Subject: Robot to work the litter in broiler houses

Hello,

We sell equipment to broiler farms from a catalogue. Growers walk their houses every day to keep the birds moving and break up caked litter. We want a small robot that does this by itself, and expect to sell 150 a year.

It should travel at 0.6 m/s or more and loosen the top 15 mm of litter, including the litter packed by its own tracks. Light and sound should move the birds ahead of it. It must run 10 hours on a charge.

It has to fit between and under the drinker and feeder lines. In any position, with anything that moves, it may be at most 800 mm long, 650 mm wide and 300 mm high. One person lifts it over the doorstep, so it may weigh at most 16 kg.

If it meets a person, a feeder or a bird that stays put, it must stop by itself without a hard blow. That goes for anything 60 mm high or more in its path. One push by hand must also cut all its drives, even if its computer has hung.

The houses are warm, full of dust and ammonia, and hosed down between flocks, so we need IP65.

Our positioning beacons use ultra-wideband radio from 3.5 to 6.5 GHz. Our charger gives 29.4 V and 3.5 A, by a lead or at a station. The station has two sprung contacts, 234 mm apart, that press down from above.

We would build it ourselves. We work metal and plastic sheet and have a machine shop. We have no injection moulding, and our deburring tumbler takes nothing longer than 300 mm.

Regards,
Product manager, poultry equipment

The designer's answer:

**Pull, grip and speed**

The ground is loose, so traction comes first. Two driven wheels with castors would be simpler, but a castor ploughs into litter and carries weight that gives no grip. At 14 kg and a friction of 0.7, four driven wheels can pull 14 × 9.81 × 0.7 = 96 N. Two that carry half the weight reach 48 N. Tracks would grip too, but they pack with straw. I choose four driven wheels that steer by skidding.

Each 175 mm wheel has a 24 V planetary gearmotor rated at 1.8 N m. Together they pull 4 × 1.8 / 0.0875 = 82 N. At 76 rpm the robot runs at 0.70 m/s. The motors lie across the body at axle height, which keeps it low, and each pair leaves 46 mm between its tails.

**A rake that gives way**

A powered drum would cut evenly, but it winds up straw, endangers birds and needs a drive of its own from a small energy budget. A towed rake uses the pull that is already there. Rigid tines would stop the robot at the first hard clod, so each of five blades hangs on a stainless coil of 3.5 mm wire.

The coil's bending stiffness is 3.3 N m/rad. The blade tip is 126 mm below its middle, so 9 N bends it about 20 degrees. A fifth of the rated pull, 16 N, bends it about 30.

The three inner blades end in a foot with its lower edge turned aside. The two outer ones splay to 294 mm from the middle, past the tyres at 274 mm, to reach the wheel tracks.

**Lifting and pressing down**

A fixed rake would drag in every turn and block access to the rear. Two arms therefore swing it about a pivot under the tail, from 10 degrees below level to 58 above. The cover folds over the body's tail, which keeps the machine short.

A self-locking 300 N screw actuator works a 33 mm lever. It gives at least 8 N m at the ends of the swing. The rake with 2 kg of caked litter needs about 4.6 N m (1.8 kg at 0.11 m and 2 kg at 0.135 m). A planetary gearmotor on the pivot would need a brake to hold depth; the screw does not. If the rake snags at full grip, 96 N pull 119 mm below the pivot. The ram then acts 28 mm from it, so the locked screw bears 96 × 119 / 28 = 408 N, or about 467 N at 16 kg. With the tines in their lowest holes, 30 mm deeper, it bears 96 × 149 / 28 = 511 N, or about 585 N at 16 kg. The actuator is therefore bought for a holding load of 600 N. That is close, but the tines bend back in a snag, which shortens the pull's arm to about 135 mm and cuts the load to 110 × 135 / 28 = 530 N. The friction of 0.7 is a guess and must be measured before the actuator is ordered.

The actuator lies between the rear motors. Two 3 mm ribs join its front pin to bearings beside the lever, so the thrust closes through them and does not bend the tub's floor.

**Meeting something at full speed**

Optical sensors would be blinded by dust, so the robot feels with a sprung bumper that travels 30 mm. A spring-hard steel strip below it starts 40 mm over the floor along its whole length. Its ends lie 294 mm from the middle, as far out as the outer blades' tips. A strip that ended at 270 mm, behind the bumper's corners, would miss low things in the outer 4 mm of each tyre's path and the outer 24 mm of each blade's.

A hit at 50 mm height pushes 61 mm below the guide rods. In a single bush 28.5 mm long, the rod would jam at a friction of 28.5 / (2 × 61) = 0.23. A second bearing about 80 mm behind the first one's mouth raises that to 0.66.

A magnet in each rod holds a reed switch closed. A hit opens it after about 3 mm, and a broken wire reads the same. At 0.7 m/s the robot carries 3.4 J. Braking at a cautious grip of 0.6 over the remaining 27 mm takes 2.2 J, and the two springs about 1.1 J. Rubber buffers take the rest and let the bumper yaw.

**A dry box in ammonia dust**

All circuit boards and the battery sit in a welded tub of 2 mm aluminium with 3 mm end walls. A box bolted from panels would have a seal at every seam. Here the long seam is the lid's alone: a sponge gasket, squeezed from 6 to 4 mm, with standoffs that stop the screws at that squeeze. The lift shaft and the bumper's rods pass through acetal bushes with O-rings, and a membrane vent evens out the pressure.

The lid is clear PET, so the eye lamps stay inside and shine through it. The antenna stands on it under the plastic shell, above the tub's metal.

**Wheels that do not load the gearboxes**

The wheel's middle is 79 mm outside the tub, too far for a gearbox bearing. Each stainless axle runs in its own turned aluminium housing, with a 6902 bearing inboard and a 6001 outboard. With half of a 16 kg robot on one wheel (78 N), the outboard bearing carries 78 × 75.5 / 30.5 = 193 N. Skidding sideways at a friction of 0.7 adds 55 × 87.5 / 30.5 = 158 N. Both together, 351 N, are light for it: its static rating is about 2.4 kN.

The gearbox shaft slides into the axle with a key and passes on torque only. A lip seal closes the housing, and a cup on the drive hexagon keeps straw off it.

**Making 150 a year**

Without moulding, the shell, bumper and rake cover are vacuum formed and routed, which asks for draft and rounded edges. Glass-fibre lay-up would also do, but takes more hand work on each piece.

The metalwork is laser cut and bent: aluminium for the chassis, 304 stainless for the rake. Small pieces are tumbled. The tub, rake beam, strip and bumper carrier exceed 300 mm, so their edges are brushed. The end walls, 320 mm, and the tub's rim, 454 mm, need this too, but it isn't in the model yet. Hubs, axles, bushes and rods are turned. Motors, wheels, actuator, battery, seals and connectors are bought.

**Wiring, stopping and charging**

A drive board carries the main fuse, the stop relay and five motor bridges. A control board carries the controller, positioning radio, sound and charging path. The rear motors' leads run in saddles along the side walls, clear of the battery. The lid's leads have slack for unplugging.

The latching button on the shell feeds the relay's coil directly. A second push, or a broken lead, cuts all drives without the controller.

The battery holds 25.2 V × 10.4 Ah = 262 Wh. Two stainless discs of 35 mm on the tail, 234 mm apart, meet the station's contacts. The raised rake cover overhangs their rear edge, so the robot docks with the rake lowered.

**Order of assembly and service**

The tub is welded, fitted with its studs and coated. The hubs are built on the bench and bolted on from outside, with the motors inside. Lift, bumper, boards and battery follow, then rake and wheels, and last lid and shell. Both covers come off with the bumper in place. The handle, main switch and charging socket are on the rear wall and are easy to reach only with the rake up, so the robot parks that way when it is not docked.

**Check against the brief**

- Length, 800 mm: met without the feeler that stopping on contact needs. It is 675 mm with the rake down, about 690 mm at the widest point of its swing, and up to about 745 mm with the tines set lowest and bent back 40 degrees.
- Width, 650 mm: 588 mm over the outer blades and about 640 mm with one of them bent outward by 30 degrees, but missed with both bent so, 2 × 347 = 694 mm. Pressing on hard ground can spread both, as their tips lie outside their coils. The beam needs stops that hold them in and leave room for the feeler.
- Height, 300 mm: met, 200 mm over the beacon and about 250 mm with the rake raised, or 290 mm if a raised tine is bent fully back.
- Mass, 16 kg: estimated at 14 kg without the feeler and a larger battery, to be weighed with both.
- Speed, 0.6 m/s: met, 0.70 m/s at rated motor speed.
- Depth, 15 mm: about 20 mm with the tines unloaded, and still over 15 mm at 9 N each. At 16 N the outer tips rise to about 11 mm, a miss in tough litter. Spare holes set all tines 15 or 30 mm deeper; tough litter needs this and repeated passes, since 16 N each takes all the rated pull. The strips between the five furrows are left for later passes.
- Own tracks: missed at the standard setting, where the outer blades cut only the outer 20 mm of each 64 mm track, and less than 15 mm deep. The lowest holes widen that to nearly all of it, but reach 15 mm only over the outer 45 mm. The outer blades need narrow teeth across the whole track, level with their tips. These add pull and may gather straw, so both must be tried.
- Moving the birds: to be tested. Eye lamps, a beacon and a 2 W loudspeaker are fitted.
- Ten hours: missed if it rakes without a break. It holds only if the mean draw stays at 26 W, which leaves no reserve for ageing cells, and five tines at 9 N alone take 5 × 9 × 0.70 = 31.5 W. A larger battery must be sized from the measured draw. At 1.55 kg for the present pack, the 2 kg left to the weight limit hold at most 2 / 1.55 × 262 = 338 Wh more, or 60 W in all, and less with the feeler's weight; above that, the rake must also be up for part of the run.
- Stopping on contact: to be tested when driving ahead, since it rests on grip and reaction time. Low things at the very edge of its path meet the strip, which reaches as far out as the outer blades' tips. Missed for light birds: the two springs' preload is 2 × 9 = 18 N before friction, while a 2.5 kg bird at a friction of 0.7 resists with 17 N and may be pushed along. A light feeler across the whole front must halt the drives before the bumper arrives. It must stand as high as the raised rake, since a feeder hanging above the bumper's middle, 158 mm, would meet the shell or the beacon first. It must reach ahead by the stopping distance, 3.4 / (14 × 9.81 × 0.6) = 0.041 m plus the reaction time, and be sized on a dummy of the lightest bird 60 mm high. Missed when the robot reverses or turns on the spot: its sides and tail have no bumper. The feeler must run on around both, outside the rake's whole swing, and halt the drives at a speed that lets the robot stop within its give. Only 31 mm is left on each side of the unbent blades and 55 mm in length, so its fit must be laid out first.
- Stop by hand: met by the relay circuit.
- IP65 and radio reception: to be tested.
- Warmth and ammonia: not shown. Ammonia attacks polycarbonate, brass and in time PET, and blackened steel rusts. The lenses need acrylic and the wheels' screws stainless steel; the lid, lamps, beacon, switch rocker and brass fittings need proof of resistance or another material. The tub's inner heat must be worked out.
- Charger and station: met, by the lead with the rake up and at the station with the rake down.
- Volume and workshop: met for the sheet and machined pieces, once the end walls and the tub's rim are brushed too. No piece made in the workshop needs a moulding press, and none that is tumbled exceeds 300 mm. Circuit boards, springs and coatings need other shops.

One more weak spot remains. The motor bridges are cooled only by the board's copper and bear a stall only briefly.

**Unfeeling at the sides, short of charge**

The model that follows has no feeler, no stops for its outer tines, no larger battery and no teeth on its outer blades yet. All four, and the materials that ammonia attacks, hold up its release, and the feeler must come before it first runs among people or birds.

design.py (build123d, millimetres) builds the pieces and their assembly, and ends with product, the parts list, where each made piece names the folder of its shop programs. Its other words: bodies: what moves as one, the first standing still; joins: how the copies of a body hold; joints: a tree, each at 0 in the pose drawn; stops: copies that meet at the end of a range; loops: pins that close a linkage; rolls: how it runs on the floor; springs: their two ends; cables: drawn only; order: each copy with the way it comes from, and how far; show: about six seconds of the product at work; along: threaded on before the wire is fixed; flexes: a piece that bends as the hinge; digs: goes into the ground; yearly: how many are made in a year; spec: the ratings, loads, sizes and flows of such a product; drives: what moves each axis; tools: tool points with their payload. Part 1 of 3:

FILE: design.py
"""Poultry-house litter robot: four driven wheels, a sprung bumper and a lifting rake of five tines. It drives toward -Y."""
import functools
import math

from build123d import *


SIDES = (1, -1)
STAND = (Align.CENTER, Align.CENTER, Align.MIN)
HANG = (Align.CENTER, Align.CENTER, Align.MAX)
CLEAR = {2.5: 2.9, 3: 3.4, 4: 4.5, 5: 5.5, 6: 6.6}  # ISO 273 medium clearance holes
PITCH = {2.5: 0.45, 3: 0.5, 4: 0.7, 5: 0.8, 6: 1, 12: 1.75}
LEAD_IN = 0.5
EDGE_BREAK = 0.25  # brushed onto the cut edges of sheet pieces that are too long to tumble

# ---- Axes
AXLE_Y, AXLE_Z = 100, 87.5
PIVOT_Y, PIVOT_Z, LIFT = 203, 98, 58
DIG = -10  # the ram presses the rake on down, until its tips are 21 mm under the tyres
TINE_XS, TINE_Y, TINE_FLEX = (-222, -140, 0, 140, 222), 135, 40

# ---- Shell; its origin is on the deck
DECK_Z, SHELL_DRAFT, SHELL_EDGE = 154, 3, 7
SHELL_WALL, BUMPER_WALL, COVER_WALL = 2.35, 2.6, 2.6  # sheets of 3, 6 and 5 mm as they thin in forming
SHELL_PLAN = [(174, -228, 14), (174, -128, 14), (194, -92, 50), (194, 14, 70), (174, 60, 30), (174, 249, 12), (116, 249, 14), (90, 278, 16)]  # half the hem: x, y, radius
SKIRT, CHEEK_SKIRT, CHEEK_YS = 27, 38, (-92, -60, 14, 46)
GRIP_SKIRT, GRIP_XS = 13, (50, 62)  # the hem rises over the handle
NOSE_SKIRT, NOSE_YS = 8, (-222, -212)  # and under the bumper, so that the shell draws out backward
CROWN_PLAN = [(0, -164), (75, -148), (123, -114), (143, -58), (138, 0), (112, 76), (62, 148), (0, 180)]
CROWN_APEX = (0, -15)
CROWN_RISE = [(1.06, -3), (1, 0), (0.94, 4), (0.85, 9), (0.7, 14.5), (0.5, 20), (0.3, 23.3), (0.12, 24.7)]  # share of the plan, height
BOSS_PLAN, BOSS_TOP, BOSS_FLARE = [(0, -48), (23, -39), (32, -12), (23, 20), (0, 38)], 29, 45
BUTTON_PLAN, BUTTON_TOP = [(0, 106), (11, 113), (15, 128), (10, 141), (0, 146)], 15
NOSE = [(-150, 13, 5), (-125, 10, 14.2), (-90, 9, 21), (-50, 12, 25)]  # ridge between the eyes: y, half width, height
SPINE = [(30, 12, 25), (60, 8, 22.6), (90, 7, 18.6), (118, 8, 14)]  # ridge from the boss to the button
BEACON_Y, BUTTON_Y, FITTING_D = -10, 128, 16
EYE = [(21, -84, 5), (70, -73, 90), (104, -60, 25), (127, -74, 6), (98, -118, 70), (25, -144, 12)]
INDICATOR, INDICATOR_W = [(75, 62), (62, 91), (42, 108)], 10
LENS_PATCH = {"eye": (14, 132, -149, -56), "indicator": (31, 86, 51, 119)}  # x0, x1, y0, y1 of the laps
LENS_WALL, BOND_LINE, LENS_RELIEF = 1.6, 0.12, 0.55  # the bond is thicker at the crown's foot, where the shell's inside is rounded
DOCK_X, DOCK_Y, DOCK_D, DOCK_RIM, DOCK_RISE, DOCK_STUD = 117, 183, 35, 1, 3, 9

# ---- Bumper; its origin is on the floor under its face
FACE_Y, BUMPER_DRAFT, BUMPER_EDGE = -286, 2, 6
BUMPER_HALF, BUMPER_FLAT, BUMPER_SWEEP, BUMPER_DEEP = 285, 196, 145, 106
BUMPER_TOP = [(BUMPER_HALF, 175, 12), (218, 175, 200), (116, 157.5, 160)]  # half, seen from the front: x, z, radius
BUMPER_HEM = [(140, 61, 40), (250, 99, 90), (300, 87, 0)]
BUMPER_BACK = [(300, 72, 0), (272, 72, 0), (240, 68, 120), (146, 101, 40), (62, 66, 260)]  # x, distance behind the face, radius
FACE_SCREWS, FACE_HOLE = [(x, z) for x in (-175, 0, 175) for z in (89, 133)], 5.8
STRIP_T, STRIP_KNEE, STRIP_SWEEP, STRIP_WING, STRIP_BEND = 1.5, 203, 14, 94, 6  # its wings reach as far out as the outer blades' tips
STRIP_LOW, STRIP_HIGH, STRIP_TIP_R = 40, 69, 7
TAB_W, TAB_TOP = 40, 143
CARRIER_T, CARRIER_HALF, CARRIER_ZS, CARRIER_LIP = 2, 190, (75, 147), 20
GUIDE_X, GUIDE_Z, GUIDE_TAIL = 125, 111, 8
BUFFER_D, BUFFER_L, BUFFER_STUD, BUFFER_TAP, BUFFER_RISE = 20, 15, 18, 6.5, 22  # two buffers, one above the other, hold the bumper level and let it yaw without jamming its guides
CROSSHEAD_T, CROSSHEAD_MIDDLE, CROSSHEAD_END = 8, 13, 10
RETURN_WIRE, RETURN_OD, RETURN_COILS, RETURN_FREE, RETURN_SEAT = 1.3, 21, 6, 64, 2.5  # inside the tub, on an M12 washer
STRIP_Y = FACE_Y + BUMPER_WALL
CARRIER_Y = STRIP_Y + STRIP_T
GUIDE_Y = CARRIER_Y + CARRIER_T + BUFFER_L + CROSSHEAD_T

# ---- Chassis
TUB_HALF, TUB_FLOOR, TUB_FRONT, TUB_REAR, TUB_T = 162, 50, -215, 239, 2  # floor, front and sheet
WALL_T, WALL_SET_IN, RIM_T, RIM_W = 3, 3, 4, 20
POST, LID_T, LID_WASHER_T, GASKET_T, GASKET_FITTED = 10, 4, 1.6, 6, 4
LID_TOP = DECK_Z - SHELL_WALL - POST - LID_WASHER_T
LID_Z = LID_TOP - LID_T
RIM_TOP = LID_Z - GASKET_FITTED
TUB_TOP = RIM_TOP - RIM_T
FLOOR_Z = TUB_FLOOR + TUB_T
FRONT_Y, REAR_Y = TUB_FRONT + WALL_SET_IN, TUB_REAR - WALL_SET_IN
RIM_X, RIM_YS = TUB_HALF - RIM_W / 2, (TUB_FRONT + RIM_W / 2, TUB_REAR - RIM_W / 2)
POSTS = [(s * RIM_X, y) for s in SIDES for y in (-180, RIM_YS[1])]  # the front pair, just behind the bumper's edge
LID_SCREWS = [(s * RIM_X, y) for s in SIDES for y in (-115, -30, 55, 140)] + [(k * RIM_X / 2, y) for y in RIM_YS for k in (-1, 0, 1)]
STANDOFF_D, STANDOFF_L, STANDOFF_TAP = 4.2, 10, 4  # blind, for the boards
LIMITER_D, LIMITER_L, LIMITER_TAP = 7.1, RIM_T + GASKET_FITTED + LID_T, 5  # blind standoffs in the rim stop the lid's screws at the gasket's squeeze
CLINCH_D, CLINCH_TAP = 6.4, 7.5  # blind nuts for the face screws
HANDLE_W, HANDLE_H, HANDLE_Z = 112, 58, 95
HANDLE_DEEP, HANDLE_LIP = 38, 14  # the fingers hook behind the lip
HANDLE_SCREWS = [(s * 48, z) for s in SIDES for z in (-18, 18)]
SWITCH_X, SWITCH_Z, SWITCH_CUT = -126, 108, (36, 22)
SWITCH_SEAL_W, SWITCH_SEAL_T, SWITCH_SEAL_SINK = 1.6, 1.2, 0.9  # the panel seal in the back of its bezel
SOCKET_X, SOCKET_Z = 112, 104
SOCKET_FLAT = 9.3  # a flat on its thread keeps it from turning
VENT_X, VENT_Z, VENT_RING_D = -84, 98, 14
BUSH_THREAD, BUSH_PITCH, BUSH_FLANGE_D, BUSH_FLANGE, BUSH_TAIL, BUSH_BORE = 20, 1.5, 30, 14.5, 14, 12.03  # M20 x 1.5 gland thread
BUSH_HOLE, BUSH_GROOVE_D, BUSH_GROOVE_W, BUSH_GROOVE_Z = BUSH_THREAD + 0.3, 15.4, 2.65, 9  # groove for a soft, greased O-ring 12 x 2
FACE_GROOVE_W, FACE_GROOVE_DEEP, BUSH_RING_D = 2, 1.15, 24.5  # groove for an O-ring of 1.5 mm cord under a flange
ROD_D, ROD_BORE = 11.85, 11.9  # the guides and the lift shaft, and the hubs that are pinned on the shaft
BUSH_RUN_OUT = 1.5 * BUSH_PITCH
CLIP_BUSH_BORE, CLIP_BUSH_D, CLIP_BUSH_FLANGE, CLIP_BUSH_BARB, CLIP_BUSH_LIP = 12.05, 14, 17, 0.5, 1  # polymer clip bush for 3 mm sheet
SENSOR_LUG_Y, SENSOR_LUG_EDGE = -146, 13
BUMP = round(FRONT_Y - BUSH_FLANGE - GUIDE_Y, 1)
GUIDE_GROOVE = FRONT_Y + BUSH_TAIL - GUIDE_Y
GUIDE_L = SENSOR_LUG_Y + GUIDE_TAIL - GUIDE_Y
SENSOR_Y, SENSOR_L, SENSOR_DROP = -164, 28, 19  # beside the magnet, which holds it closed until the guide has gone back 3 mm
E_CLIP = {5: (11, 0.7), 9: (18.5, 1.1)}  # DIN 6799: outside, thickness

# ---- Wheel hub; its origin is on the tub's outer face, Z points outward
HUB_D, HUB_L, HUB_FLANGE_D, HUB_FLANGE_T, HUB_PCD = 36, 49, 64, 5, 48  # flange
HUB_SPIGOT_D, HUB_SPIGOT, HUB_RING_D = 35, 4.5, 57.5  # its O-ring 56 x 1.5 lies outside the screws
BEARING_D, BEARING_BORE, BEARING_W, BEARING_SPAN = 28, 12, 8, 30  # 6001-2RS
INBOARD_BORE, INBOARD_W, END_FLOAT = 15, 7, 0.1  # 6902-2RS: it passes over the other's seat, and each is pressed against a shoulder of its own
SEAL_D, SEAL_W, HUB_THROAT = 22, 7, 19.5  # lip seal 12 x 22 x 7
BORE_CLIP_D, BORE_CLIP_W, AXLE_CLIP_D, AXLE_CLIP_W = 29.4, 1.3, 11.5, 1.1  # DIN 472 - 28 and DIN 471 - 12 grooves
AXLE_HEAD_D, AXLE_HEAD, AXLE_WAIST_D, AXLE_END_D, AXLE_L, SEAT_FIT = 18, 17, 14.8, 11.98, 71.5, 0.01
STUB_D, STUB_END, STUB_THREAD, HEX_BORE_END = 12, 104, 24, 72  # the wheel's M12 stub is part of the drive hexagon
HEX_AF, HEX_FROM, HEX_TO, CROSS_PIN_Z, CROSS_PIN_D, CROSS_PIN_L = 24, 62, 76, 66, 4, 22  # the wheel's 24 mm hexagon socket, which passes over the pin's sunk ends
SHIELD_D, SHIELD_FROM, SHIELD_GAP, SHIELD_T, HEX_NECK = 42, 45, 1, 3, 28
MOTOR_FACE, MOTOR_D, MOTOR_PCD, MOTOR_PILOT, MOTOR_SHAFT_D, MOTOR_SHAFT = -22, 36, 28, 22, 8, 20  # 36 mm planetary gearhead face
KEY_W, KEY_L, KEY_PROUD, KEYWAY_DEEP = 3, 12, 1.2, 1.4  # parallel key DIN 6885 A 3 x 3 x 12
RUN_OUT_D, RUN_OUT_Z = 4, -3.5  # the keyway ends in a cross hole
GEARBOX_L, CAN_L, ENCODER_L, ENCODER_D = 44, 57, 16, 34
CUP_D, CUP_FLOOR, CUP_FLANGE_D, CUP_FLANGE_T = 42, 4, 58, 7
SEAT_END = BEARING_SPAN + BEARING_W

# ---- Wheel; its origin is in its middle
WHEEL_X, TYRE_D, TYRE_W, LUG_H, LUGS = 241, 175, 64, 4.5, 24
RIM_D, RIM_HALF, RING_D, RING_BORE, RING_T, SPOKES, WEB_T = 104, 27, 112, 88, 4, 6, 8
BEAD_PCD, BEAD_SINK, BEAD_TAP = 98, 1.5, 6.2  # a screw at each spoke
WHEEL_Z = WHEEL_X - TUB_HALF

# ---- Tool; its origin is on the pivot
COVER_TOP, COVER_DRAFT, COVER_EDGE = 58, 3, 6
COVER_PLAN = [(90, 86, 12), (116, 57, 12), (192, 57, 30), (259, 97, 14), (259, 151, 12)]
COVER_HEM = [(50, 28), (64, 28), (96, 6), (118, 6), (138, 38), (160, 38)]  # seen from the side: y, z
COVER_LIP, COVER_LIP_HALF, COVER_LIP_Y = 46, 184, 105  # the short lip that swings over the shell
COVER_STUDS, STUD_BASE_D, STUD_BASE_T = [(x, 124) for x in (-180, -70, 70, 180)], 20, 1.2
BEAM_T, BEAM_HALF, BEAM_Y, BEAM_LOW, BEAM_FLANGE, BEAM_LIP = 1.5, 246, 105, -1, 31, 11
BEAM_TOP = COVER_TOP - COVER_WALL - STUD_BASE_T
BEAM_EAR, BEAM_EAR_ZS = 24, (8, 44)  # the beam's ends are turned back
BEAM_SLOT, BEAM_SLOT_Z, BEAM_SLOT_XS = (11, 1.5), 45.5, [s * 28 * k for s in SIDES for k in (1, 2, 3, 4, 6, 7)]
TINE_BOLT_Z, SPARE_ZS, SPARE_XS = 43, (28, 13), (TINE_XS[0], -111, 0, 111, TINE_XS[-1])  # the spare holes set all five tines deeper, the second and fourth inboard of the arms
ARM_T, ARM_X, ARM_FOOT, ARM_BOLTS = 3, 177, 128, [(139, 16), (163, 16)]
ARM_SIDE = [(-14, -15, 13), (20, -15, 30), (82, 1, 20), (110, 1, 0), (110, 31, 0), (68, 31, 30), (-14, 13, 13)]
WIRE_D, COIL_R, COIL_PITCH, COILS = 3.5, 6.5, 4.2, 9.25
WIRE_BEND = 1.5 * WIRE_D
BLADE_T, BLADE_TOP, BLADE_HEEL, BLADE_HALF = 2, -8, -48, 10
BLADE_Y, BLADE_STUD_ZS = COIL_R + WIRE_D / 2, (-16, -40)  # two flush studs clamp a blade to its spring's hairpin
OUTER_BLADE = [(-11, BLADE_TOP, 4), (11, BLADE_TOP, 4), (11, -38, 6), (74, -93, 3), (68, -97, 3), (-11, BLADE_HEEL, 6)]
FOOT_YS, TOE_Z, TOE_BEND, TOE_LENGTHS = (-8, 48), -74, 35, (25.5, 12)  # the foot's lower edge is turned aside
INNER_FOOT = [(BLADE_Y - BLADE_T, BLADE_TOP, 0), (FOOT_YS[0], BLADE_TOP, 3), (FOOT_YS[0], TOE_Z, 0), (FOOT_YS[1], TOE_Z, 0), (FOOT_YS[1], -65, 4), (BLADE_Y - BLADE_T, -57, 4)]
ARM_HUB_D, ARM_HUB_L, ARM_SPIGOT_D, ARM_SPIGOT = 24, 12, 16, 2.5
SHAFT_HALF, ARM_PIN_X = ARM_X + ARM_T + ARM_HUB_L, ARM_X + ARM_T + ARM_HUB_L / 2
LEVER_R, LEVER_T, LEVER_HUB, LEVER_END = 33, 10, 12, 8
RAM_L, RAM_D, RAM_SLOPE, RAM_FORK_W, RAM_EYE_W, RAM_ROD_D = 160, 32, 2.5, 20, 34, 14  # pin to pin, drawn in
RAM_LUG_GAP, RAM_LUG_WAIST, RAM_LUG_EDGE, RAM_LUG_HOLE = 35, 16, 14, 6.2  # two ribs carry the ram's thrust to bearings beside the lever
PIN_HOLE, PIN_D, PIN_HEAD, PIN_PLAY = 6, 5.95, (10, 2), 0.4
RAM_PIN_PLAY = 1  # over two ribs that are welded in and coated
PIN_GRIP, RAM_PIN_GRIP = RAM_FORK_W + PIN_PLAY, RAM_LUG_GAP + 2 * WALL_T + RAM_PIN_PLAY
LEVER_LEAN = (DIG + LIFT) / 2  # the lever hangs plumb in the middle of its swing
LEVER_PIN_IN, LEVER_PIN, LEVER_PIN_OUT = (Vector(0, PIVOT_Y, PIVOT_Z) + Vector(0, 0, -LEVER_R).rotate(Axis.X, lift - LEVER_LEAN) for lift in (DIG, 0, LIFT))
RAM_PIN = LEVER_PIN_IN - Vector(0, RAM_L, 0).rotate(Axis.X, -RAM_SLOPE)
RAM_WAY = (LEVER_PIN - RAM_PIN).normalized()
RAM_OUT, RAM_STROKE = ((pin - RAM_PIN).length - RAM_L for pin in (LEVER_PIN, LEVER_PIN_OUT))

# ---- Battery, boards and lid fittings
BATTERY, BATTERY_Y, BATTERY_PLAY, BATTERY_STUD_X = (190, 64, 70), -36, 0.3, 110
TRAY_T, TRAY_HALF, TRAY_LIP, STRAP_W, PAD_T, PAD_FITTED = 2, 121, 16, 40, 3, 2
BATTERY_Z = FLOOR_Z + TRAY_T + PAD_FITTED
BOARD_T, BOARD_HOLE, BOARD_Z = 1.6, 3.2, TUB_FLOOR + STANDOFF_L
DRIVE_BOARD, DRIVE_AT, CONTROL_BOARD, CONTROL_AT, BOARD_MARGIN = (200, 68), (0, -160), (112, 72), (85, 38), 4.5
EYE_BOARD, EYE_AT, EYE_TURN, EYE_HOLE_X, EYE_SPACER = (80, 22), (72, -103), 23, 35, 8  # they hang inside the tub and shine through its clear lid
EYE_Z = LID_Z - EYE_SPACER - BOARD_T
DRIVE_PLUGS = {"front left": (31, 27), "rear left": (60, 27), "front right": (-31, 27), "rear right": (-60, 27), "ram": (0, 27), "battery": (-88, -6), "switch": (-72, -24), "link": (66, -25), "left sensor": (91, 16), "right sensor": (-91, 16)}
CONTROL_PLUGS = {"link": (48, 0), "right eye": (-39, -31), "left eye": (-28, -31), "beacon": (-18, -31), "button": (-9, -31), "dock": (3, -30), "battery": (20, -30), "speaker": (-38, 31), "right lamp": (-29, 31), "left lamp": (-19, 31), "socket": (30, 30), "antenna": (-50, 0)}
SPEAKER_AT, SPEAKER_HOLE, LAMP_AT, LAMP_D = (0, 42), 46, (60, 88), 8
ANTENNA_AT, ANTENNA_D, ANTENNA_H = (-78, 24), 22, 25
PLUG_AT, PLUG_RISE, PLUG_REACH = (-42, 14), 16, 26  # the shell's leads part here
LANE_X, LANE_ZS, SADDLES = 145.5, (112.5, 117.5, 123), [(1, -60), (1, 0), (-1, -60), (-1, 0), (-1, 150)]  # the long leads keep to the side walls, clear of the battery


# ================================================================ outlines
def both_sides(half):
    """The whole of an outline that is symmetric about the zero of its first axis."""
    return [*half, *((-p[0], *p[1:]) for p in reversed(half) if p[0])]


def rounded(corners):
    """A face within corners (u, v) or (u, v, radius)."""
    with BuildSketch() as outline:
        Polygon(*(c[:2] for c in corners), align=None)
        for u, v, radius in (c for c in corners if len(c) > 2 and c[2]):
            fillet(outline.vertices().sort_by_distance((u, v, 0))[0], radius)
    face = outline.face()
    return face if face.normal_at().Z > 0 else -face


def half_section(corners):
    """The half section of a round piece, from corners (radius, z)."""
    return Plane.XZ * rounded(corners)


def bent_section(line, thickness, radius=None):
    """The section of bent sheet: its metal lies left of the line; the inside radius is one thickness, unless it is given."""
    inner = radius or thickness
    ways = [(Vector(b) - Vector(a)).normalized() for a, b in zip(line, line[1:])]
    near, far = [], []
    for point, before, after in zip(line, ways[:1] + ways, ways + ways[-1:]):
        across = Vector(0, 0, 1).cross(before + after) * (thickness / (1 + before.dot(after)))
        turn = before.cross(after).Z
        radii = (0, 0) if abs(turn) < 1e-9 else (inner + thickness, inner) if turn > 0 else (inner, inner + thickness)
        near.append((*point, radii[0]))
        far.append((point[0] + across.X, point[1] + across.Y, radii[1]))
    return rounded(near + far[::-1])


def cut_edges(sheet):
    """The outline of a piece of bent sheet, on both of its faces: these run on through the bends and end at the cut."""
    faces, found = sheet.faces(), []
    skins = list(faces.sort_by(SortBy.AREA)[-2:])
    for skin in skins:
        for edge in skin.outer_wire().edges():
            beside = next(face for face in faces if face != skin and edge in face.edges())
            if beside.normal_at(edge @ 0.5).dot(skin.normal_at(edge @ 0.5)) < 0.9:
                found.append(edge)
            elif beside not in skins:
                skins.append(beside)
    return found


def egg(half, z, share=1.0, grow=0.0, about=(0, 0)):
    """A smooth closed section at height z: the plan scaled about a point, then grown all round."""
    whole = both_sides(half)
    plan = [Vector(about) + (Vector(p) - Vector(about)) * share for p in whole]
    out = [(b - a).cross(Vector(0, 0, 1)).normalized() for a, b in zip(plan[-1:] + plan, plan[1:] + plan[:1])]
    spans = [math.dist(a, b) for a, b in zip(whole, whole[1:] + whole[:1])]
    points = [p + n * grow + Vector(0, 0, z) for p, n in zip(plan, out)]
    return Face(Wire([Edge.make_spline(points, periodic=True, parameters=[sum(spans[:k]) for k in range(len(spans) + 1)])]))


def bolt_circle(diameter, count=4, start=45):
    return [(diameter / 2 * math.cos(a), diameter / 2 * math.sin(a)) for a in (math.radians(start + 360 * k / count) for k in range(count))]


def board_holes(size, *between):
    """Holes at a board's corners, and at further places along its long edges."""
    return [(u * x, v * (size[1] / 2 - BOARD_MARGIN)) for x in (size[0] / 2 - BOARD_MARGIN, *between) for u in SIDES for v in SIDES]


def on_eye_board(side, u, v=0):
    point = Vector(side * EYE_AT[0], EYE_AT[1]) + Vector(u, v).rotate(Axis.Z, side * EYE_TURN)
    return point.X, point.Y


BEAD_SCREWS = bolt_circle(BEAD_PCD, SPOKES, 0)
AXLES = [(s, y) for y in (-AXLE_Y, AXLE_Y) for s in SIDES]
DRIVE_HOLES, CONTROL_HOLES = board_holes(DRIVE_BOARD, 14), board_holes(CONTROL_BOARD)
STANDOFFS = [(at[0] + u, at[1] + v) for holes, at in ((DRIVE_HOLES, DRIVE_AT), (CONTROL_HOLES, CONTROL_AT)) for u, v in holes]
BUFFER_STUDS = [(s * GUIDE_X, GUIDE_Z + v * BUFFER_RISE) for s in SIDES for v in SIDES]
BATTERY_STUDS = [(s * BATTERY_STUD_X, BATTERY_Y) for s in SIDES]
EYE_SPACERS = [on_eye_board(s, u * EYE_HOLE_X) for s in SIDES for u in SIDES]
TINE_BOLTS, BEAM_BOLTS = [(x, TINE_BOLT_Z) for x in TINE_XS], [(s * x, z) for s in SIDES for x, z in ARM_BOLTS]


# ================================================================ formed covers
def drafted_tray(plan, low, top, draft, edge, inset):
    """A drafted body on a plan, with a rounded top edge, made smaller all round by inset."""
    with BuildPart() as tray:
        with BuildSketch(Plane.XY.offset(low)):
            add(rounded(both_sides(plan)))
            if inset:
                offset(amount=-inset)
        extrude(amount=top - inset - low, taper=draft)
        fillet(tray.faces().sort_by(Axis.Z)[-1].edges(), edge - inset)
    return tray.part


def crown(inset, relief=0):
    """The oval crown, or the same surface inset further in, and by relief more at its foot."""
    reach = max(x for x, _ in CROWN_PLAN)
    rows = [CROWN_RISE[0], *CROWN_RISE, CROWN_RISE[-1]]
    slopes = [math.atan((c[1] - a[1]) / ((a[0] - c[0]) * reach)) for a, c in zip(rows, rows[2:])]
    depths = [inset + relief * min(share, 1) ** 8 for share, _ in CROWN_RISE]
    with BuildPart() as dome:
        loft([egg(CROWN_PLAN, z - deep * math.cos(a), share, -deep * math.sin(a), CROWN_APEX) for (share, z), a, deep in zip(CROWN_RISE, slopes, depths)])
    return dome.part


def pad(plan, top, high, inset):
    """A flat-topped boss whose flank flares into the crown."""
    flare = math.radians(BOSS_FLARE)
    with BuildPart() as boss:
        loft([egg(plan, top - inset - drop, grow=drop * math.tan(flare) - inset * (1 - math.sin(flare)) / math.cos(flare)) for drop in (high, 0)])
    return boss.part


def ridge(rows, inset):
    """A low round-backed ridge along the middle; its flanks run out under the crown."""
    with BuildPart() as back:
        for y, half, top in rows:
            with BuildSketch(Plane.XZ.offset(-y)):
                with BuildLine():
                    arch = ThreePointArc((-2 * half, top - inset - 5), (0, top - inset), (2 * half, top - inset - 5))
                    Line(arch @ 1, arch @ 0)
                make_face()
        loft()
    return back.part


@functools.cache
def shell_body(inset=0.0):
    with BuildPart() as body:
        add(drafted_tray(SHELL_PLAN, -CHEEK_SKIRT - 1, 0, SHELL_DRAFT, SHELL_EDGE, inset))
        add(crown(inset))
        add(ridge(NOSE, inset))
        add(ridge(SPINE, inset))
        add(pad(BOSS_PLAN, BOSS_TOP, 11, inset))
        add(pad(BUTTON_PLAN, BUTTON_TOP, 10, inset))
    return body.part


def window_outline(kind, side):
    with BuildSketch() as outline:
        if kind == "eye":
            add(rounded([(side * x, y, r) for x, y, r in EYE]))
        else:
            with BuildLine():
                arc = ThreePointArc(*((side * x, y) for x, y in INDICATOR))
            SlotArc(arc, INDICATOR_W)
    return outline.face()


SHELL_HOLES = {CLEAR[5]: POSTS + [(s * DOCK_X, DOCK_Y) for s in SIDES], FITTING_D + 0.3: [(0, BEACON_Y), (0, BUTTON_Y)]}  # the M4 screws leave the shell room to grow with heat
SHELL_HEM = [(-300, -NOSE_SKIRT), *zip(NOSE_YS, (-NOSE_SKIRT, -SKIRT)), *zip(CHEEK_YS, (-SKIRT, -CHEEK_SKIRT, -CHEEK_SKIRT, -SKIRT)), (300, -SKIRT)]
GRIP_HEM = both_sides([(GRIP_XS[0], -GRIP_SKIRT), (GRIP_XS[1], -SKIRT)])


def make_shell():
    with BuildPart() as shell:
        add(shell_body())
        add(shell_body(SHELL_WALL), mode=Mode.SUBTRACT)
        extrude(Plane.YZ * rounded([*SHELL_HEM, (300, -60), (-300, -60)]), amount=250, both=True, mode=Mode.SUBTRACT)
        extrude(Plane.XZ.offset(-SHELL_PLAN[-1][1]) * rounded(GRIP_HEM), amount=10, both=True, mode=Mode.SUBTRACT)
        extrude([window_outline(kind, s) for kind in LENS_PATCH for s in SIDES], amount=40, both=True, mode=Mode.SUBTRACT)
        for diameter, places in SHELL_HOLES.items():
            with Locations(*places):
                Hole(diameter / 2)
    return shell.part


def lens_patch(kind, grow=0):
    x0, x1, y0, y1 = LENS_PATCH[kind]
    return rounded([(x0 - grow, y0 - grow), (x1 + grow, y0 - grow), (x1 + grow, y1 + grow), (x0 - grow, y1 + grow)])


@functools.cache
def lens_body(inset=0.0):
    """The lenses follow the crown from inside, one bond line below it."""
    depth = SHELL_WALL + BOND_LINE + inset
    with BuildPart() as body:
        add(drafted_tray(SHELL_PLAN, -CHEEK_SKIRT, 0, SHELL_DRAFT, SHELL_EDGE, depth + LENS_RELIEF))
        add(crown(depth, LENS_RELIEF))
    return body.part


def make_lens(kind, side):
    with BuildPart() as lens:
        extrude(lens_patch(kind), amount=30, both=True)
        add(lens_body(), mode=Mode.INTERSECT)
        add(lens_body(LENS_WALL), mode=Mode.SUBTRACT)
        if side < 0:
            mirror(about=Plane.YZ, mode=Mode.REPLACE)
    return lens.part


@functools.cache
def bumper_body(inset=0.0):
    """The bumper is drawn from behind, with its face at the bottom of the tool."""
    with BuildPart() as body:
        with BuildSketch(Plane.XZ.offset(-BUMPER_DEEP)):
            add(rounded(both_sides([(BUMPER_HALF, 40, 12), *BUMPER_TOP])))
            offset(amount=BUMPER_DEEP * math.tan(math.radians(BUMPER_DRAFT)) - inset)
        extrude(amount=BUMPER_DEEP + 5, taper=BUMPER_DRAFT)
        with BuildSketch():
            with Locations((0, BUMPER_SWEEP)):
                SlotCenterToCenter(2 * BUMPER_FLAT, 2 * (BUMPER_SWEEP - inset))
        extrude(amount=200, mode=Mode.INTERSECT)
        front = body.faces().filter_by(lambda face: face.normal_at().Y < -0.7)
        fillet([edge for edge in front.edges() if sum(edge in face.edges() for face in front) == 1], BUMPER_EDGE - inset)
    return body.part


def bumper_offcuts():
    """What is trimmed away below the hem (seen from the front) and behind the back edge (seen from above)."""
    return rounded(both_sides([*BUMPER_HEM, (300, 0)])), rounded(both_sides([(300, 150), *BUMPER_BACK]))


def make_bumper():
    below, behind = bumper_offcuts()
    with BuildPart() as bumper:
        add(bumper_body())
        add(bumper_body(BUMPER_WALL), mode=Mode.SUBTRACT)
        extrude(Plane.XZ * below, amount=150, both=True, mode=Mode.SUBTRACT)
        extrude(behind, amount=200, mode=Mode.SUBTRACT)
        with Locations(Plane.XZ), Locations(*FACE_SCREWS):
            Hole(FACE_HOLE / 2, 10)
    return bumper.part


def cover_body(inset=0.0):
    return drafted_tray(COVER_PLAN, 4, COVER_TOP, COVER_DRAFT, COVER_EDGE, inset)


def make_tool_cover():
    with BuildPart() as cover:
        add(cover_body())
        add(cover_body(COVER_WALL), mode=Mode.SUBTRACT)
        extrude(Plane.YZ * rounded([*COVER_HEM, (COVER_HEM[-1][0], 0), (COVER_HEM[0][0], 0)]), amount=300, both=True, mode=Mode.SUBTRACT)
        Box(2 * COVER_LIP_HALF, COVER_LIP_Y, COVER_LIP, align=(Align.CENTER, Align.MIN, Align.MIN), mode=Mode.SUBTRACT)
    return cover.part


# ================================================================ chassis
def make_tub(brushed=True):
    with BuildPart() as tub:
        section = bent_section([(-TUB_HALF, TUB_TOP), (-TUB_HALF, TUB_FLOOR), (TUB_HALF, TUB_FLOOR), (TUB_HALF, TUB_TOP)], TUB_T)
        extrude(Plane.XZ.offset(-TUB_REAR) * section, amount=TUB_REAR - TUB_FRONT)
        with BuildSketch(Plane.YZ):
            with Locations((-AXLE_Y, AXLE_Z), (AXLE_Y, AXLE_Z)):
                Circle(HUB_SPIGOT_D / 2 + 0.15)
                with Locations(*bolt_circle(HUB_PCD)):
                    Circle(CLEAR[4] / 2)
            with Locations((PIVOT_Y, PIVOT_Z)):
                Circle(BUSH_HOLE / 2)
        extrude(amount=TUB_HALF, both=True, mode=Mode.SUBTRACT)
        with Locations(*STANDOFFS):
            Hole(STANDOFF_D / 2, FLOOR_Z)
        with Locations(*BATTERY_STUDS):
            Hole(5 / 2, FLOOR_Z)
        if brushed:  # the top edges stay square under the rim's weld
            chamfer([edge for edge in cut_edges(tub.part) if edge.center().Z < TUB_TOP - TUB_T], EDGE_BREAK)
    return tub.part


def wall_outline():
    """An end wall fills the tub's section; its x and y are the robot's x and z."""
    return rounded(both_sides([(TUB_HALF - TUB_T, FLOOR_Z, TUB_T), (TUB_HALF - TUB_T, TUB_TOP)]))


def make_front_wall():
    with BuildPart() as wall:
        extrude(wall_outline(), amount=WALL_T)
        with Locations(*((s * GUIDE_X, GUIDE_Z) for s in SIDES)):
            Hole(BUSH_HOLE / 2)
    return wall.part


def make_rear_wall():
    with BuildPart() as wall:
        with BuildSketch():
            add(wall_outline())
            with Locations((SWITCH_X, SWITCH_Z)):
                Rectangle(*SWITCH_CUT, mode=Mode.SUBTRACT)
            with Locations((SOCKET_X, SOCKET_Z)):
                Circle(BUSH_HOLE / 2, mode=Mode.SUBTRACT)
                with Locations((0, -SOCKET_FLAT - 0.15)):
                    Rectangle(BUSH_HOLE, 2, align=(Align.CENTER, Align.MAX))
        extrude(amount=WALL_T)
        with Locations((VENT_X, VENT_Z)):
            Hole(12.3 / 2)
        with Locations((0, HANDLE_Z)), Locations(*HANDLE_SCREWS):
            Hole(CLEAR[5] / 2)
    return wall.part


def lid_corners(inset=0):
    return both_sides([(TUB_HALF - inset, TUB_FRONT + inset, 5), (TUB_HALF - inset, TUB_REAR - inset, 5)])


def make_tub_rim():
    with BuildPart() as rim:
        extrude(rounded(lid_corners()), amount=RIM_T)
        extrude(rounded(lid_corners(RIM_W)), amount=RIM_T, mode=Mode.SUBTRACT)
        with Locations(*POSTS, *LID_SCREWS):
            Hole(LIMITER_D / 2)
    return rim.part


def make_gasket():
    with BuildPart() as gasket:
        extrude(rounded(lid_corners()), amount=GASKET_T)
        extrude(rounded(lid_corners(RIM_W)), amount=GASKET_T, mode=Mode.SUBTRACT)
        with Locations(*POSTS, *LID_SCREWS):
            Hole(LIMITER_D / 2)
    return gasket.part


def make_lid():
    with BuildPart() as lid:
        extrude(rounded(lid_corners()), amount=LID_T)
        with Locations(*POSTS, *LID_SCREWS):
            Hole(LIMITER_D / 2 + 0.45)
        with Locations(PLUG_AT, ANTENNA_AT):
            Hole(FITTING_D / 2 + 0.15)
        with Locations(*((s * LAMP_AT[0], LAMP_AT[1]) for s in SIDES)):
            Hole(LAMP_D / 2 + 0.15)
        with Locations(SPEAKER_AT):
            Hole(SPEAKER_HOLE / 2)
    return lid.part


def make_sensor_lug():
    """It stands on the floor and against the side; its origin is on the guide's axis."""
    edge, side, floor = SENSOR_LUG_EDGE, TUB_HALF - TUB_T - GUIDE_X, FLOOR_Z - GUIDE_Z
    with BuildPart() as lug:
        extrude(rounded([(side, floor, TUB_T), (side, edge), (-edge, edge, 10), (-edge, -SENSOR_DROP - edge, 10), (0, floor)]), amount=WALL_T / 2, both=True)
        Hole(CLIP_BUSH_D / 2)
        with Locations((0, -SENSOR_DROP)):
            Hole(8.4 / 2)
    return lug.part


def make_ram_lug():
    """A rib along the floor from the ram's pin to the rear wall, low under the motors; its x and y are the robot's y and z."""
    edge, wall, waist = RAM_LUG_EDGE, REAR_Y - WALL_T, FLOOR_Z + RAM_LUG_WAIST
    with BuildPart() as lug:
        with BuildSketch():
            add(rounded([(RAM_PIN.Y - edge - 6, FLOOR_Z), (wall, FLOOR_Z), (wall, PIVOT_Z + edge), (PIVOT_Y - edge, PIVOT_Z + edge, 12), (AXLE_Y + 50, waist, 30), (AXLE_Y - 30, waist, 30),
                         (RAM_PIN.Y + 6, RAM_PIN.Z + 10, 10), (RAM_PIN.Y - edge + 3, RAM_PIN.Z + 10, 8)]))
        extrude(amount=WALL_T / 2, both=True)
        with Locations((RAM_PIN.Y, RAM_PIN.Z)):
            Hole(RAM_LUG_HOLE / 2)
        with Locations((PIVOT_Y, PIVOT_Z)):
            Hole(CLIP_BUSH_D / 2)
    return lug.part


def make_battery_tray():
    half = BATTERY[1] / 2 + BATTERY_PLAY + TRAY_T
    with BuildPart() as tray:
        extrude(Plane.YZ * bent_section([(-half, TRAY_LIP), (-half, 0), (half, 0), (half, TRAY_LIP)], TRAY_T), amount=TRAY_HALF, both=True)
        with Locations(*((s * BATTERY_STUD_X, 0) for s in SIDES)):
            Hole(CLEAR[5] / 2)
    return tray.part


def make_battery_strap():
    half, high = BATTERY[0] / 2 + BATTERY_PLAY, PAD_FITTED + BATTERY[2]
    with BuildPart() as strap:
        extrude(Plane.XZ * bent_section([(-TRAY_HALF, 0), (-half, 0), (-half, high), (half, high), (half, 0), (TRAY_HALF, 0)], TRAY_T), amount=STRAP_W / 2, both=True)
        with Locations(*((s * BATTERY_STUD_X, 0) for s in SIDES)):
            Hole(CLEAR[5] / 2)
    return strap.part


def make_battery_pad():
    with BuildPart() as foam:
        with BuildSketch():
            RectangleRounded(BATTERY[0] - 6, BATTERY[1] - 6, 4)
        extrude(amount=PAD_T)
    return foam.part


def make_board(size, holes):
    with BuildPart() as board:
        with BuildSketch():
            RectangleRounded(*size, 3)
        extrude(amount=BOARD_T)
        with Locations(*holes):
            Hole(BOARD_HOLE / 2)
    return board.part


def make_drive_board():
    return make_board(DRIVE_BOARD, DRIVE_HOLES)


def make_control_board():
    return make_board(CONTROL_BOARD, CONTROL_HOLES)


def make_eye_board():
    return make_board(EYE_BOARD, [(s * EYE_HOLE_X, 0) for s in SIDES])


# ================================================================ turned pieces: profiles are (radius, z)
def chamfered(corners, size=LEAD_IN):
    """A profile in which each corner that is marked by a third value is cut off at 45 degrees."""
    out = []
    for k, corner in enumerate(corners):
        here = Vector(*corner[:2])
        if len(corner) == 2:
            out.append(corner)
            continue
        for other in (corners[k - 1], corners[(k + 1) % len(corners)]):
            point = here + (Vector(*other[:2]) - here).normalized() * (size if corner[2] is True else corner[2])
            out.append((point.X, point.Y))
    return out


def groove(diameter, z, width, inside=False):
    """The section of a ring groove whose floor has that diameter."""
    other = diameter / 2 + (-3 if inside else 3)
    return half_section([(diameter / 2, z), (other, z), (other, z + width), (diameter / 2, z + width)])


def face_groove(diameter):
    """The section of an O-ring's groove in the face z = 0, about its mean diameter."""
    return half_section([((diameter + s * FACE_GROOVE_W) / 2, z) for s, z in ((-1, 0), (1, 0), (1, FACE_GROOVE_DEEP), (-1, FACE_GROOVE_DEEP))])


HUB_PROFILE = chamfered([(BEARING_D / 2, -HUB_SPIGOT, True), (HUB_SPIGOT_D / 2 - 0.025, -HUB_SPIGOT, True), (HUB_SPIGOT_D / 2 - 0.025, 0), (HUB_FLANGE_D / 2, 0, True), (HUB_FLANGE_D / 2, HUB_FLANGE_T, True), (HUB_D / 2, HUB_FLANGE_T), (HUB_D / 2, HUB_L, 1),
                         (SEAL_D / 2, HUB_L, True), (SEAL_D / 2, HUB_L - SEAL_W), (HUB_THROAT / 2, HUB_L - SEAL_W), (HUB_THROAT / 2, SEAT_END + 2), (BEARING_D / 2 - 2, SEAT_END + 2), (BEARING_D / 2 - 2, SEAT_END), (BEARING_D / 2, SEAT_END)])
CUP_PROFILE = chamfered([(MOTOR_PILOT / 2, MOTOR_FACE, True), (CUP_D / 2, MOTOR_FACE, True), (CUP_D / 2, -TUB_T - CUP_FLANGE_T), (CUP_FLANGE_D / 2, -TUB_T - CUP_FLANGE_T, True), (CUP_FLANGE_D / 2, -TUB_T, True),
                         (HUB_SPIGOT_D / 2, -TUB_T, True), (HUB_SPIGOT_D / 2, MOTOR_FACE + CUP_FLOOR), (MOTOR_PILOT / 2, MOTOR_FACE + CUP_FLOOR)])
SPACER_PROFILE = chamfered([(12.5, INBOARD_W + END_FLOAT), (BEARING_D / 2 - 0.1, INBOARD_W + END_FLOAT, 0.3), (BEARING_D / 2 - 0.1, BEARING_SPAN, 0.3), (12.5, BEARING_SPAN)])
AXLE_ROUNDS = [(INBOARD_BORE + SEAT_FIT, 0, INBOARD_W), (AXLE_WAIST_D, INBOARD_W, BEARING_SPAN), (BEARING_BORE + SEAT_FIT, BEARING_SPAN, SEAT_END)]  # diameter, from, to
AXLE_PROFILE = chamfered([(0, -AXLE_HEAD), (AXLE_HEAD_D / 2, -AXLE_HEAD, True), (AXLE_HEAD_D / 2, 0), *((d / 2, z) for d, *ends in AXLE_ROUNDS for z in ends), (AXLE_END_D / 2, SEAT_END), (AXLE_END_D / 2, AXLE_L, 1), (0, AXLE_L)])
HEX_PROFILE = chamfered([(BEARING_BORE / 2, HUB_L + SHIELD_GAP, True), (HUB_D / 2 + SHIELD_GAP, HUB_L + SHIELD_GAP), (HUB_D / 2 + SHIELD_GAP, SHIELD_FROM), (SHIELD_D / 2, SHIELD_FROM, True), (SHIELD_D / 2, HUB_L + SHIELD_GAP + SHIELD_T, 1),
                         (HEX_NECK / 2, HUB_L + SHIELD_GAP + SHIELD_T), (HEX_NECK / 2, HEX_TO, 2), (STUB_D / 2, HEX_TO), (STUB_D / 2, STUB_END, 1.2), (0, STUB_END), (0, HEX_BORE_END), (BEARING_BORE / 2, HEX_BORE_END)])
BUSH_PROFILE = chamfered([(BUSH_BORE / 2, -BUSH_TAIL, True), (BUSH_THREAD / 2, -BUSH_TAIL, 1), (BUSH_THREAD / 2, 0), (BUSH_FLANGE_D / 2, 0, True), (BUSH_FLANGE_D / 2, BUSH_FLANGE, True), (BUSH_BORE / 2, BUSH_FLANGE, True)])
GUIDE_PROFILE = chamfered([(0, 0), (ROD_D / 2, 0, True), (ROD_D / 2, GUIDE_L, 1), (0, GUIDE_L)])
SHAFT_PROFILE = chamfered([(0, -SHAFT_HALF), (ROD_D / 2, -SHAFT_HALF, 1), (ROD_D / 2, SHAFT_HALF, 1), (0, SHAFT_HALF)])
ARM_HUB_PROFILE = chamfered([(ROD_BORE / 2, -ARM_SPIGOT, True), (ARM_SPIGOT_D / 2, -ARM_SPIGOT, True), (ARM_SPIGOT_D / 2, 0), (ARM_HUB_D / 2, 0), (ARM_HUB_D / 2, ARM_HUB_L, 1), (ROD_BORE / 2, ARM_HUB_L, True)])
DOCK_PROFILE = chamfered([(0, -DOCK_STUD), (5 / 2, -DOCK_STUD, True), (5 / 2, 0), (DOCK_D / 2, 0), (DOCK_D / 2, DOCK_RIM), (DOCK_D / 6, DOCK_RISE), (0, DOCK_RISE)])
MOTOR_BORE = MOTOR_FACE + MOTOR_SHAFT + AXLE_HEAD + 2
GUIDE_TAP, MAGNET = 17, (8, 5)
TOMMY_D, TOMMY_Z = 4, GUIDE_GROOVE + 12  # a bar through this hole holds the rod while its screw is tightened


def make_hub_housing():
    with BuildPart() as hub:
        revolve(half_section(HUB_PROFILE), Axis.Z)
        revolve(groove(BORE_CLIP_D, -BORE_CLIP_W, BORE_CLIP_W, inside=True), Axis.Z, mode=Mode.SUBTRACT)
        revolve(face_groove(HUB_RING_D), Axis.Z, mode=Mode.SUBTRACT)
        with Locations(*bolt_circle(HUB_PCD)):
            Hole(CLEAR[4] / 2)
    return hub.part


def make_motor_cup():
    with BuildPart() as cup:
        revolve(half_section(CUP_PROFILE), Axis.Z)
        with Locations(*bolt_circle(HUB_PCD)):
            Hole(4 / 2)
        with Locations(*bolt_circle(MOTOR_PCD)):
            Hole(CLEAR[3] / 2)
    return cup.part


def make_bearing_spacer():
    with BuildPart() as spacer:
        revolve(half_section(SPACER_PROFILE), Axis.Z)
    return spacer.part


def make_axle():
    with BuildPart() as axle:
        revolve(half_section(AXLE_PROFILE), Axis.Z)
        revolve(groove(AXLE_CLIP_D, SEAT_END, AXLE_CLIP_W), Axis.Z, mode=Mode.SUBTRACT)
        with Locations(Plane.YX.offset(AXLE_HEAD)):
            CounterSinkHole(MOTOR_SHAFT_D / 2, MOTOR_SHAFT_D / 2 + LEAD_IN, MOTOR_BORE, 90)
        with Locations((0, 0, -AXLE_HEAD)):
            Box(MOTOR_SHAFT_D / 2 + KEYWAY_DEEP, KEY_W, AXLE_HEAD + RUN_OUT_Z, align=(Align.MIN, Align.CENTER, Align.MIN), mode=Mode.SUBTRACT)
        with Locations(Plane.YZ.offset(AXLE_HEAD_D / 2)):
            with Locations((0, RUN_OUT_Z)):
                Hole(RUN_OUT_D / 2, AXLE_HEAD_D / 2)
            with Locations((0, CROSS_PIN_Z)):
                Hole(CROSS_PIN_D / 2, AXLE_HEAD_D)
    return axle.part


def make_drive_hexagon():
    """The nut, at 12 N m, clamps the wheel on this piece alone and puts no load on the pin. The cup keeps straw off the seal."""
    with BuildPart() as hexagon:
        revolve(half_section(HEX_PROFILE), Axis.Z)
        with BuildSketch(Plane.XY.offset(HEX_FROM)):
            Circle(HEX_NECK)
            RegularPolygon(HEX_AF / 2, 6, major_radius=False, rotation=30, mode=Mode.SUBTRACT)
        extrude(amount=HEX_TO - HEX_FROM, mode=Mode.SUBTRACT)
        with Locations(Plane.YZ), Locations((0, CROSS_PIN_Z)):
            Hole(CROSS_PIN_D / 2)
    return hexagon.part


def make_wall_bush():
    with BuildPart() as bush:
        revolve(half_section(BUSH_PROFILE), Axis.Z)
        revolve(groove(BUSH_GROOVE_D, BUSH_GROOVE_Z, BUSH_GROOVE_W, inside=True), Axis.Z, mode=Mode.SUBTRACT)
        revolve(face_groove(BUSH_RING_D), Axis.Z, mode=Mode.SUBTRACT)
    return bush.part


def make_guide_rod():
    with BuildPart() as rod:
        revolve(half_section(GUIDE_PROFILE), Axis.Z)
        revolve(groove(9, GUIDE_GROOVE, E_CLIP[9][1] + 0.05), Axis.Z, mode=Mode.SUBTRACT)
        with Locations(Plane.YX):
            Hole(6 / 2, GUIDE_TAP)
        with Locations((0, 0, GUIDE_L)):
            Hole(MAGNET[0] / 2 + 0.05, MAGNET[1])
        with Locations(Plane.YZ), Locations((0, TOMMY_Z)):
            Hole(TOMMY_D / 2)
    return rod.part


def make_lift_shaft():
    with BuildPart() as shaft:
        revolve(half_section(SHAFT_PROFILE), Axis.Z)
        with Locations(Plane.YZ), GridLocations(0, ARM_PIN_X, 1, 3):
            Hole(CROSS_PIN_D / 2)
    return shaft.part


def make_arm_hub():
    with BuildPart() as hub:
        revolve(half_section(ARM_HUB_PROFILE), Axis.Z)
        with Locations(Plane.YZ), Locations((0, ARM_HUB_L / 2)):
            Hole(CROSS_PIN_D / 2)
    return hub.part


def pin_profile(grip):
    return chamfered([(0, -PIN_HEAD[1]), (PIN_HEAD[0] / 2, -PIN_HEAD[1]), (PIN_HEAD[0] / 2, 0), (PIN_D / 2, 0), (PIN_D / 2, grip + 3, True), (0, grip + 3)])


def make_clevis_pin(grip=PIN_GRIP):
    with BuildPart() as pin:
        revolve(half_section(pin_profile(grip)), Axis.Z)
        revolve(groove(5, grip, E_CLIP[5][1] + 0.05), Axis.Z, mode=Mode.SUBTRACT)
    return pin.part


def make_dock_contact():
    with BuildPart() as contact:
        revolve(half_section(DOCK_PROFILE), Axis.Z)
    return contact.part

# ================================================================ bumper metalwork
def make_strip(brushed=True):
    """The spring-hard strip under the bumper; three tabs reach up behind the face screws."""
    sweep = math.radians(STRIP_SWEEP)
    tip = (STRIP_KNEE + STRIP_WING * math.cos(sweep), STRIP_WING * math.sin(sweep))
    outer = FACE_SCREWS[-1][0]
    with BuildPart() as strip:
        extrude(Plane.XY.offset(STRIP_LOW) * bent_section([(-tip[0], tip[1]), (-STRIP_KNEE, 0), (STRIP_KNEE, 0), tip], STRIP_T, STRIP_BEND), amount=TAB_TOP - STRIP_LOW)
        with BuildSketch(Plane.XZ):
            add(rounded(both_sides([(tip[0] + 1, STRIP_LOW), (tip[0] + 1, STRIP_HIGH), (outer + TAB_W / 2, STRIP_HIGH, 2), (outer + TAB_W / 2, TAB_TOP, 5),
                                    (outer - TAB_W / 2 - 10, TAB_TOP, 5), (outer - TAB_W / 2 - 10, STRIP_HIGH, 5), (TAB_W / 2, STRIP_HIGH, 5), (TAB_W / 2, TAB_TOP, 5)])))
        extrude(amount=STRIP_WING, both=True, mode=Mode.INTERSECT)
        fillet([edge for edge in strip.edges() if abs(edge.center().X) > tip[0] - STRIP_T and edge.length < 2 * STRIP_T], STRIP_TIP_R)
        with Locations(Plane.XZ), Locations(*FACE_SCREWS):
            Hole(CLEAR[5] / 2)
        if brushed:
            chamfer(cut_edges(strip.part), EDGE_BREAK)
    return strip.part


def make_bumper_carrier(brushed=True):
    low, high = CARRIER_ZS
    with BuildPart() as carrier:
        extrude(Plane.YZ * bent_section([(CARRIER_LIP, high), (0, high), (0, low), (CARRIER_LIP, low)], CARRIER_T), amount=CARRIER_HALF, both=True)
        with Locations(Plane.XZ):
            with Locations(*FACE_SCREWS):
                Hole(CLINCH_D / 2)
            with Locations(*BUFFER_STUDS):
                Hole(6 / 2)
        if brushed:
            chamfer(cut_edges(carrier.part), EDGE_BREAK)
    return carrier.part


def make_crosshead():
    lean = math.asin((CROSSHEAD_MIDDLE - CROSSHEAD_END) / BUFFER_RISE)
    flank = [(r * math.cos(lean), y + r * math.sin(lean)) for r, y in ((CROSSHEAD_MIDDLE, 0), (CROSSHEAD_END, BUFFER_RISE))]
    with BuildPart() as crosshead:
        with BuildSketch():
            Circle(CROSSHEAD_MIDDLE)
            with GridLocations(0, 2 * BUFFER_RISE, 1, 2):
                Circle(CROSSHEAD_END)
            add(rounded(both_sides([*((x, -y) for x, y in reversed(flank)), *flank])))
        extrude(amount=CROSSHEAD_T)
        with GridLocations(0, BUFFER_RISE, 1, 3):
            Hole(CLEAR[6] / 2)
    return crosshead.part


RETURN_Y, RETURN_END = GUIDE_Y + GUIDE_GROOVE + E_CLIP[9][1] + RETURN_SEAT, SENSOR_LUG_Y - WALL_T / 2
RETURN_FITTED = RETURN_END - RETURN_Y


def make_return_spring():
    with BuildPart() as spring:
        Cylinder(RETURN_OD / 2, RETURN_FITTED, align=STAND)
        Hole(RETURN_OD / 2 - RETURN_WIRE)
    return spring.part


# ================================================================ tool
def make_lift_lever():
    with BuildPart() as lever:
        with BuildSketch():
            Circle(LEVER_HUB)
            with Locations((0, LEVER_R)):
                Circle(LEVER_END)
            lean = math.asin((LEVER_HUB - LEVER_END) / LEVER_R)
            add(rounded(both_sides([(r * math.cos(lean), y + r * math.sin(lean)) for r, y in ((LEVER_HUB, 0), (LEVER_END, LEVER_R))])))
        extrude(amount=LEVER_T / 2, both=True)
        Hole(ROD_BORE / 2)
        with Locations((0, LEVER_R)):
            Hole(PIN_HOLE / 2)
        with Locations(Plane.YZ):
            Hole(CROSS_PIN_D / 2)
    return lever.part


def make_tool_arm(side):
    with BuildPart() as arm:
        section = bent_section([(ARM_X + ARM_T, -20), (ARM_X + ARM_T, BEAM_Y), (ARM_FOOT, BEAM_Y)], ARM_T)
        extrude(section, amount=40, both=True)
        extrude(Plane.YZ * rounded(ARM_SIDE), amount=ARM_X + ARM_T, mode=Mode.INTERSECT)
        with Locations(Plane.YZ.offset(ARM_X + ARM_T)):
            Hole(ARM_SPIGOT_D / 2 + 0.1, ARM_T)
        with Locations(Plane.XZ.offset(-BEAM_Y)), Locations(*ARM_BOLTS):
            Hole(CLEAR[5] / 2, 2 * ARM_T)
        if side < 0:
            mirror(about=Plane.YZ, mode=Mode.REPLACE)
    return arm.part


def make_tool_beam(brushed=True):
    web, (low, high) = BEAM_HALF - 2 * BEAM_T, BEAM_EAR_ZS
    with BuildPart() as beam:
        ears = bent_section([(-BEAM_HALF, BEAM_Y + BEAM_EAR), (-BEAM_HALF, BEAM_Y), (BEAM_HALF, BEAM_Y), (BEAM_HALF, BEAM_Y + BEAM_EAR)], BEAM_T)
        extrude(Plane.XY.offset(low) * ears, amount=high - low)
        fillet(beam.edges().filter_by(Axis.X).group_by(Axis.Y)[-1], 8)
        section = bent_section([(BEAM_Y + BEAM_FLANGE, BEAM_TOP), (BEAM_Y, BEAM_TOP), (BEAM_Y, BEAM_LOW), (BEAM_Y + BEAM_LIP, BEAM_LOW)], BEAM_T)
        extrude(Plane.YZ * section, amount=web - BEAM_T, both=True)
        with Locations(Plane.XZ.offset(-BEAM_Y)):
            with Locations(*TINE_BOLTS, *((x, z) for x in SPARE_XS for z in SPARE_ZS), *BEAM_BOLTS):
                Hole(CLEAR[5] / 2, 2 * BEAM_T)
        with BuildSketch(Plane.XZ.offset(-BEAM_Y)):
            with Locations(*((x, BEAM_SLOT_Z) for x in BEAM_SLOT_XS)):
                SlotOverall(*BEAM_SLOT)
        extrude(amount=-BEAM_T, mode=Mode.SUBTRACT)
        with Locations(*((x, y, BEAM_TOP) for x, y in COVER_STUDS)):
            Hole(CLEAR[6] / 2, 2 * BEAM_T)
        if brushed:
            chamfer(cut_edges(beam.part), EDGE_BREAK)
    return beam.part


EYE_Y = BEAM_Y + BEAM_T + WIRE_D / 2 - TINE_Y
COIL_TOP = TINE_BOLT_Z + 1 + WIRE_BEND
WIRE_START = dict(start=(-WIRE_BEND, EYE_Y, TINE_BOLT_Z + 0.5), heading=(0, 0, -1), toward=(1, 0, 0))
WIRE_STEPS = [("FEED", 0.5), ("BEND", 180, WIRE_BEND, 0), ("FEED", 1), ("BEND", 90, WIRE_BEND, 0), ("FEED", COIL_R - WIRE_BEND), ("TURN", -90), ("BEND", 90, WIRE_BEND, 0), ("FEED", -EYE_Y - WIRE_BEND),
              ("BEND", 360 * COILS, COIL_R, COIL_PITCH), ("TURN", 90), ("BEND", 90, WIRE_BEND, 0), ("FEED", COIL_TOP - COIL_PITCH * COILS - WIRE_BEND - BLADE_STUD_ZS[1]),
              ("BEND", 180, WIRE_BEND, 0), ("FEED", BLADE_TOP - 1 - BLADE_STUD_ZS[1])]  # eye, arm, coil, leg; the hairpin


def make_tine_spring():
    here, heading, toward = (Vector(v) for v in WIRE_START.values())
    with BuildPart() as spring:
        for word, amount, *bend in WIRE_STEPS:
            wire = Face(Wire.make_circle(WIRE_D / 2, Plane(here, x_dir=toward, z_dir=heading)))
            if word == "FEED":
                extrude(wire, amount=amount, dir=heading, clean=False)
                here += heading * amount
            elif word == "TURN":
                toward = toward.rotate(Axis((0, 0, 0), heading), amount)
            else:
                radius, pitch = bend
                way = heading.cross(toward)
                centre, rise, spin = here + toward * radius, pitch * amount / 360, Axis((0, 0, 0), way)
                if pitch:
                    sweep(wire, Plane(centre, x_dir=-toward, z_dir=way) * Edge.make_helix(pitch, rise, radius), is_frenet=True, clean=False)
                else:
                    revolve(wire, Axis(centre, way), amount, clean=False)
                heading, toward = heading.rotate(spin, amount), toward.rotate(spin, amount)
                here = centre - toward * radius + way * rise
    return spring.part


def make_outer_blade():
    with BuildPart() as blade:
        extrude(Plane.XZ * rounded(OUTER_BLADE), amount=BLADE_T / 2, both=True)
        with Locations(Plane.XZ), Locations(*((0, z) for z in BLADE_STUD_ZS)):
            Hole(5 / 2)
    return blade.part


def make_inner_blade():
    back, edge = BLADE_Y + BLADE_T, BLADE_HALF + BLADE_T
    with BuildPart() as blade:
        extrude(Plane.XY.offset(BLADE_HEEL) * bent_section([(edge, 0), (edge, back), (-BLADE_HALF, back)], BLADE_T), amount=BLADE_TOP - BLADE_HEEL)
        fillet(blade.faces().sort_by(Axis.X)[0].edges().filter_by(Axis.Y), 4)
        extrude(Plane.YZ.offset(BLADE_HALF) * rounded(INNER_FOOT), amount=BLADE_T)
        crease = Axis((BLADE_HALF - BLADE_T, 0, TOE_Z), (0, 1, 0))
        revolve(blade.faces().sort_by(Axis.Z)[0], crease, TOE_BEND)
        toe = rounded([(FOOT_YS[0], TOE_Z), (FOOT_YS[0], TOE_Z - TOE_LENGTHS[0], 4), (FOOT_YS[1], TOE_Z - TOE_LENGTHS[1], 4), (FOOT_YS[1], TOE_Z)])
        extrude((Plane.YZ.offset(BLADE_HALF) * toe).rotate(crease, TOE_BEND), amount=BLADE_T)
        with Locations(Plane.XZ), Locations(*((0, z) for z in BLADE_STUD_ZS)):
            Hole(5 / 2)
    return blade.part
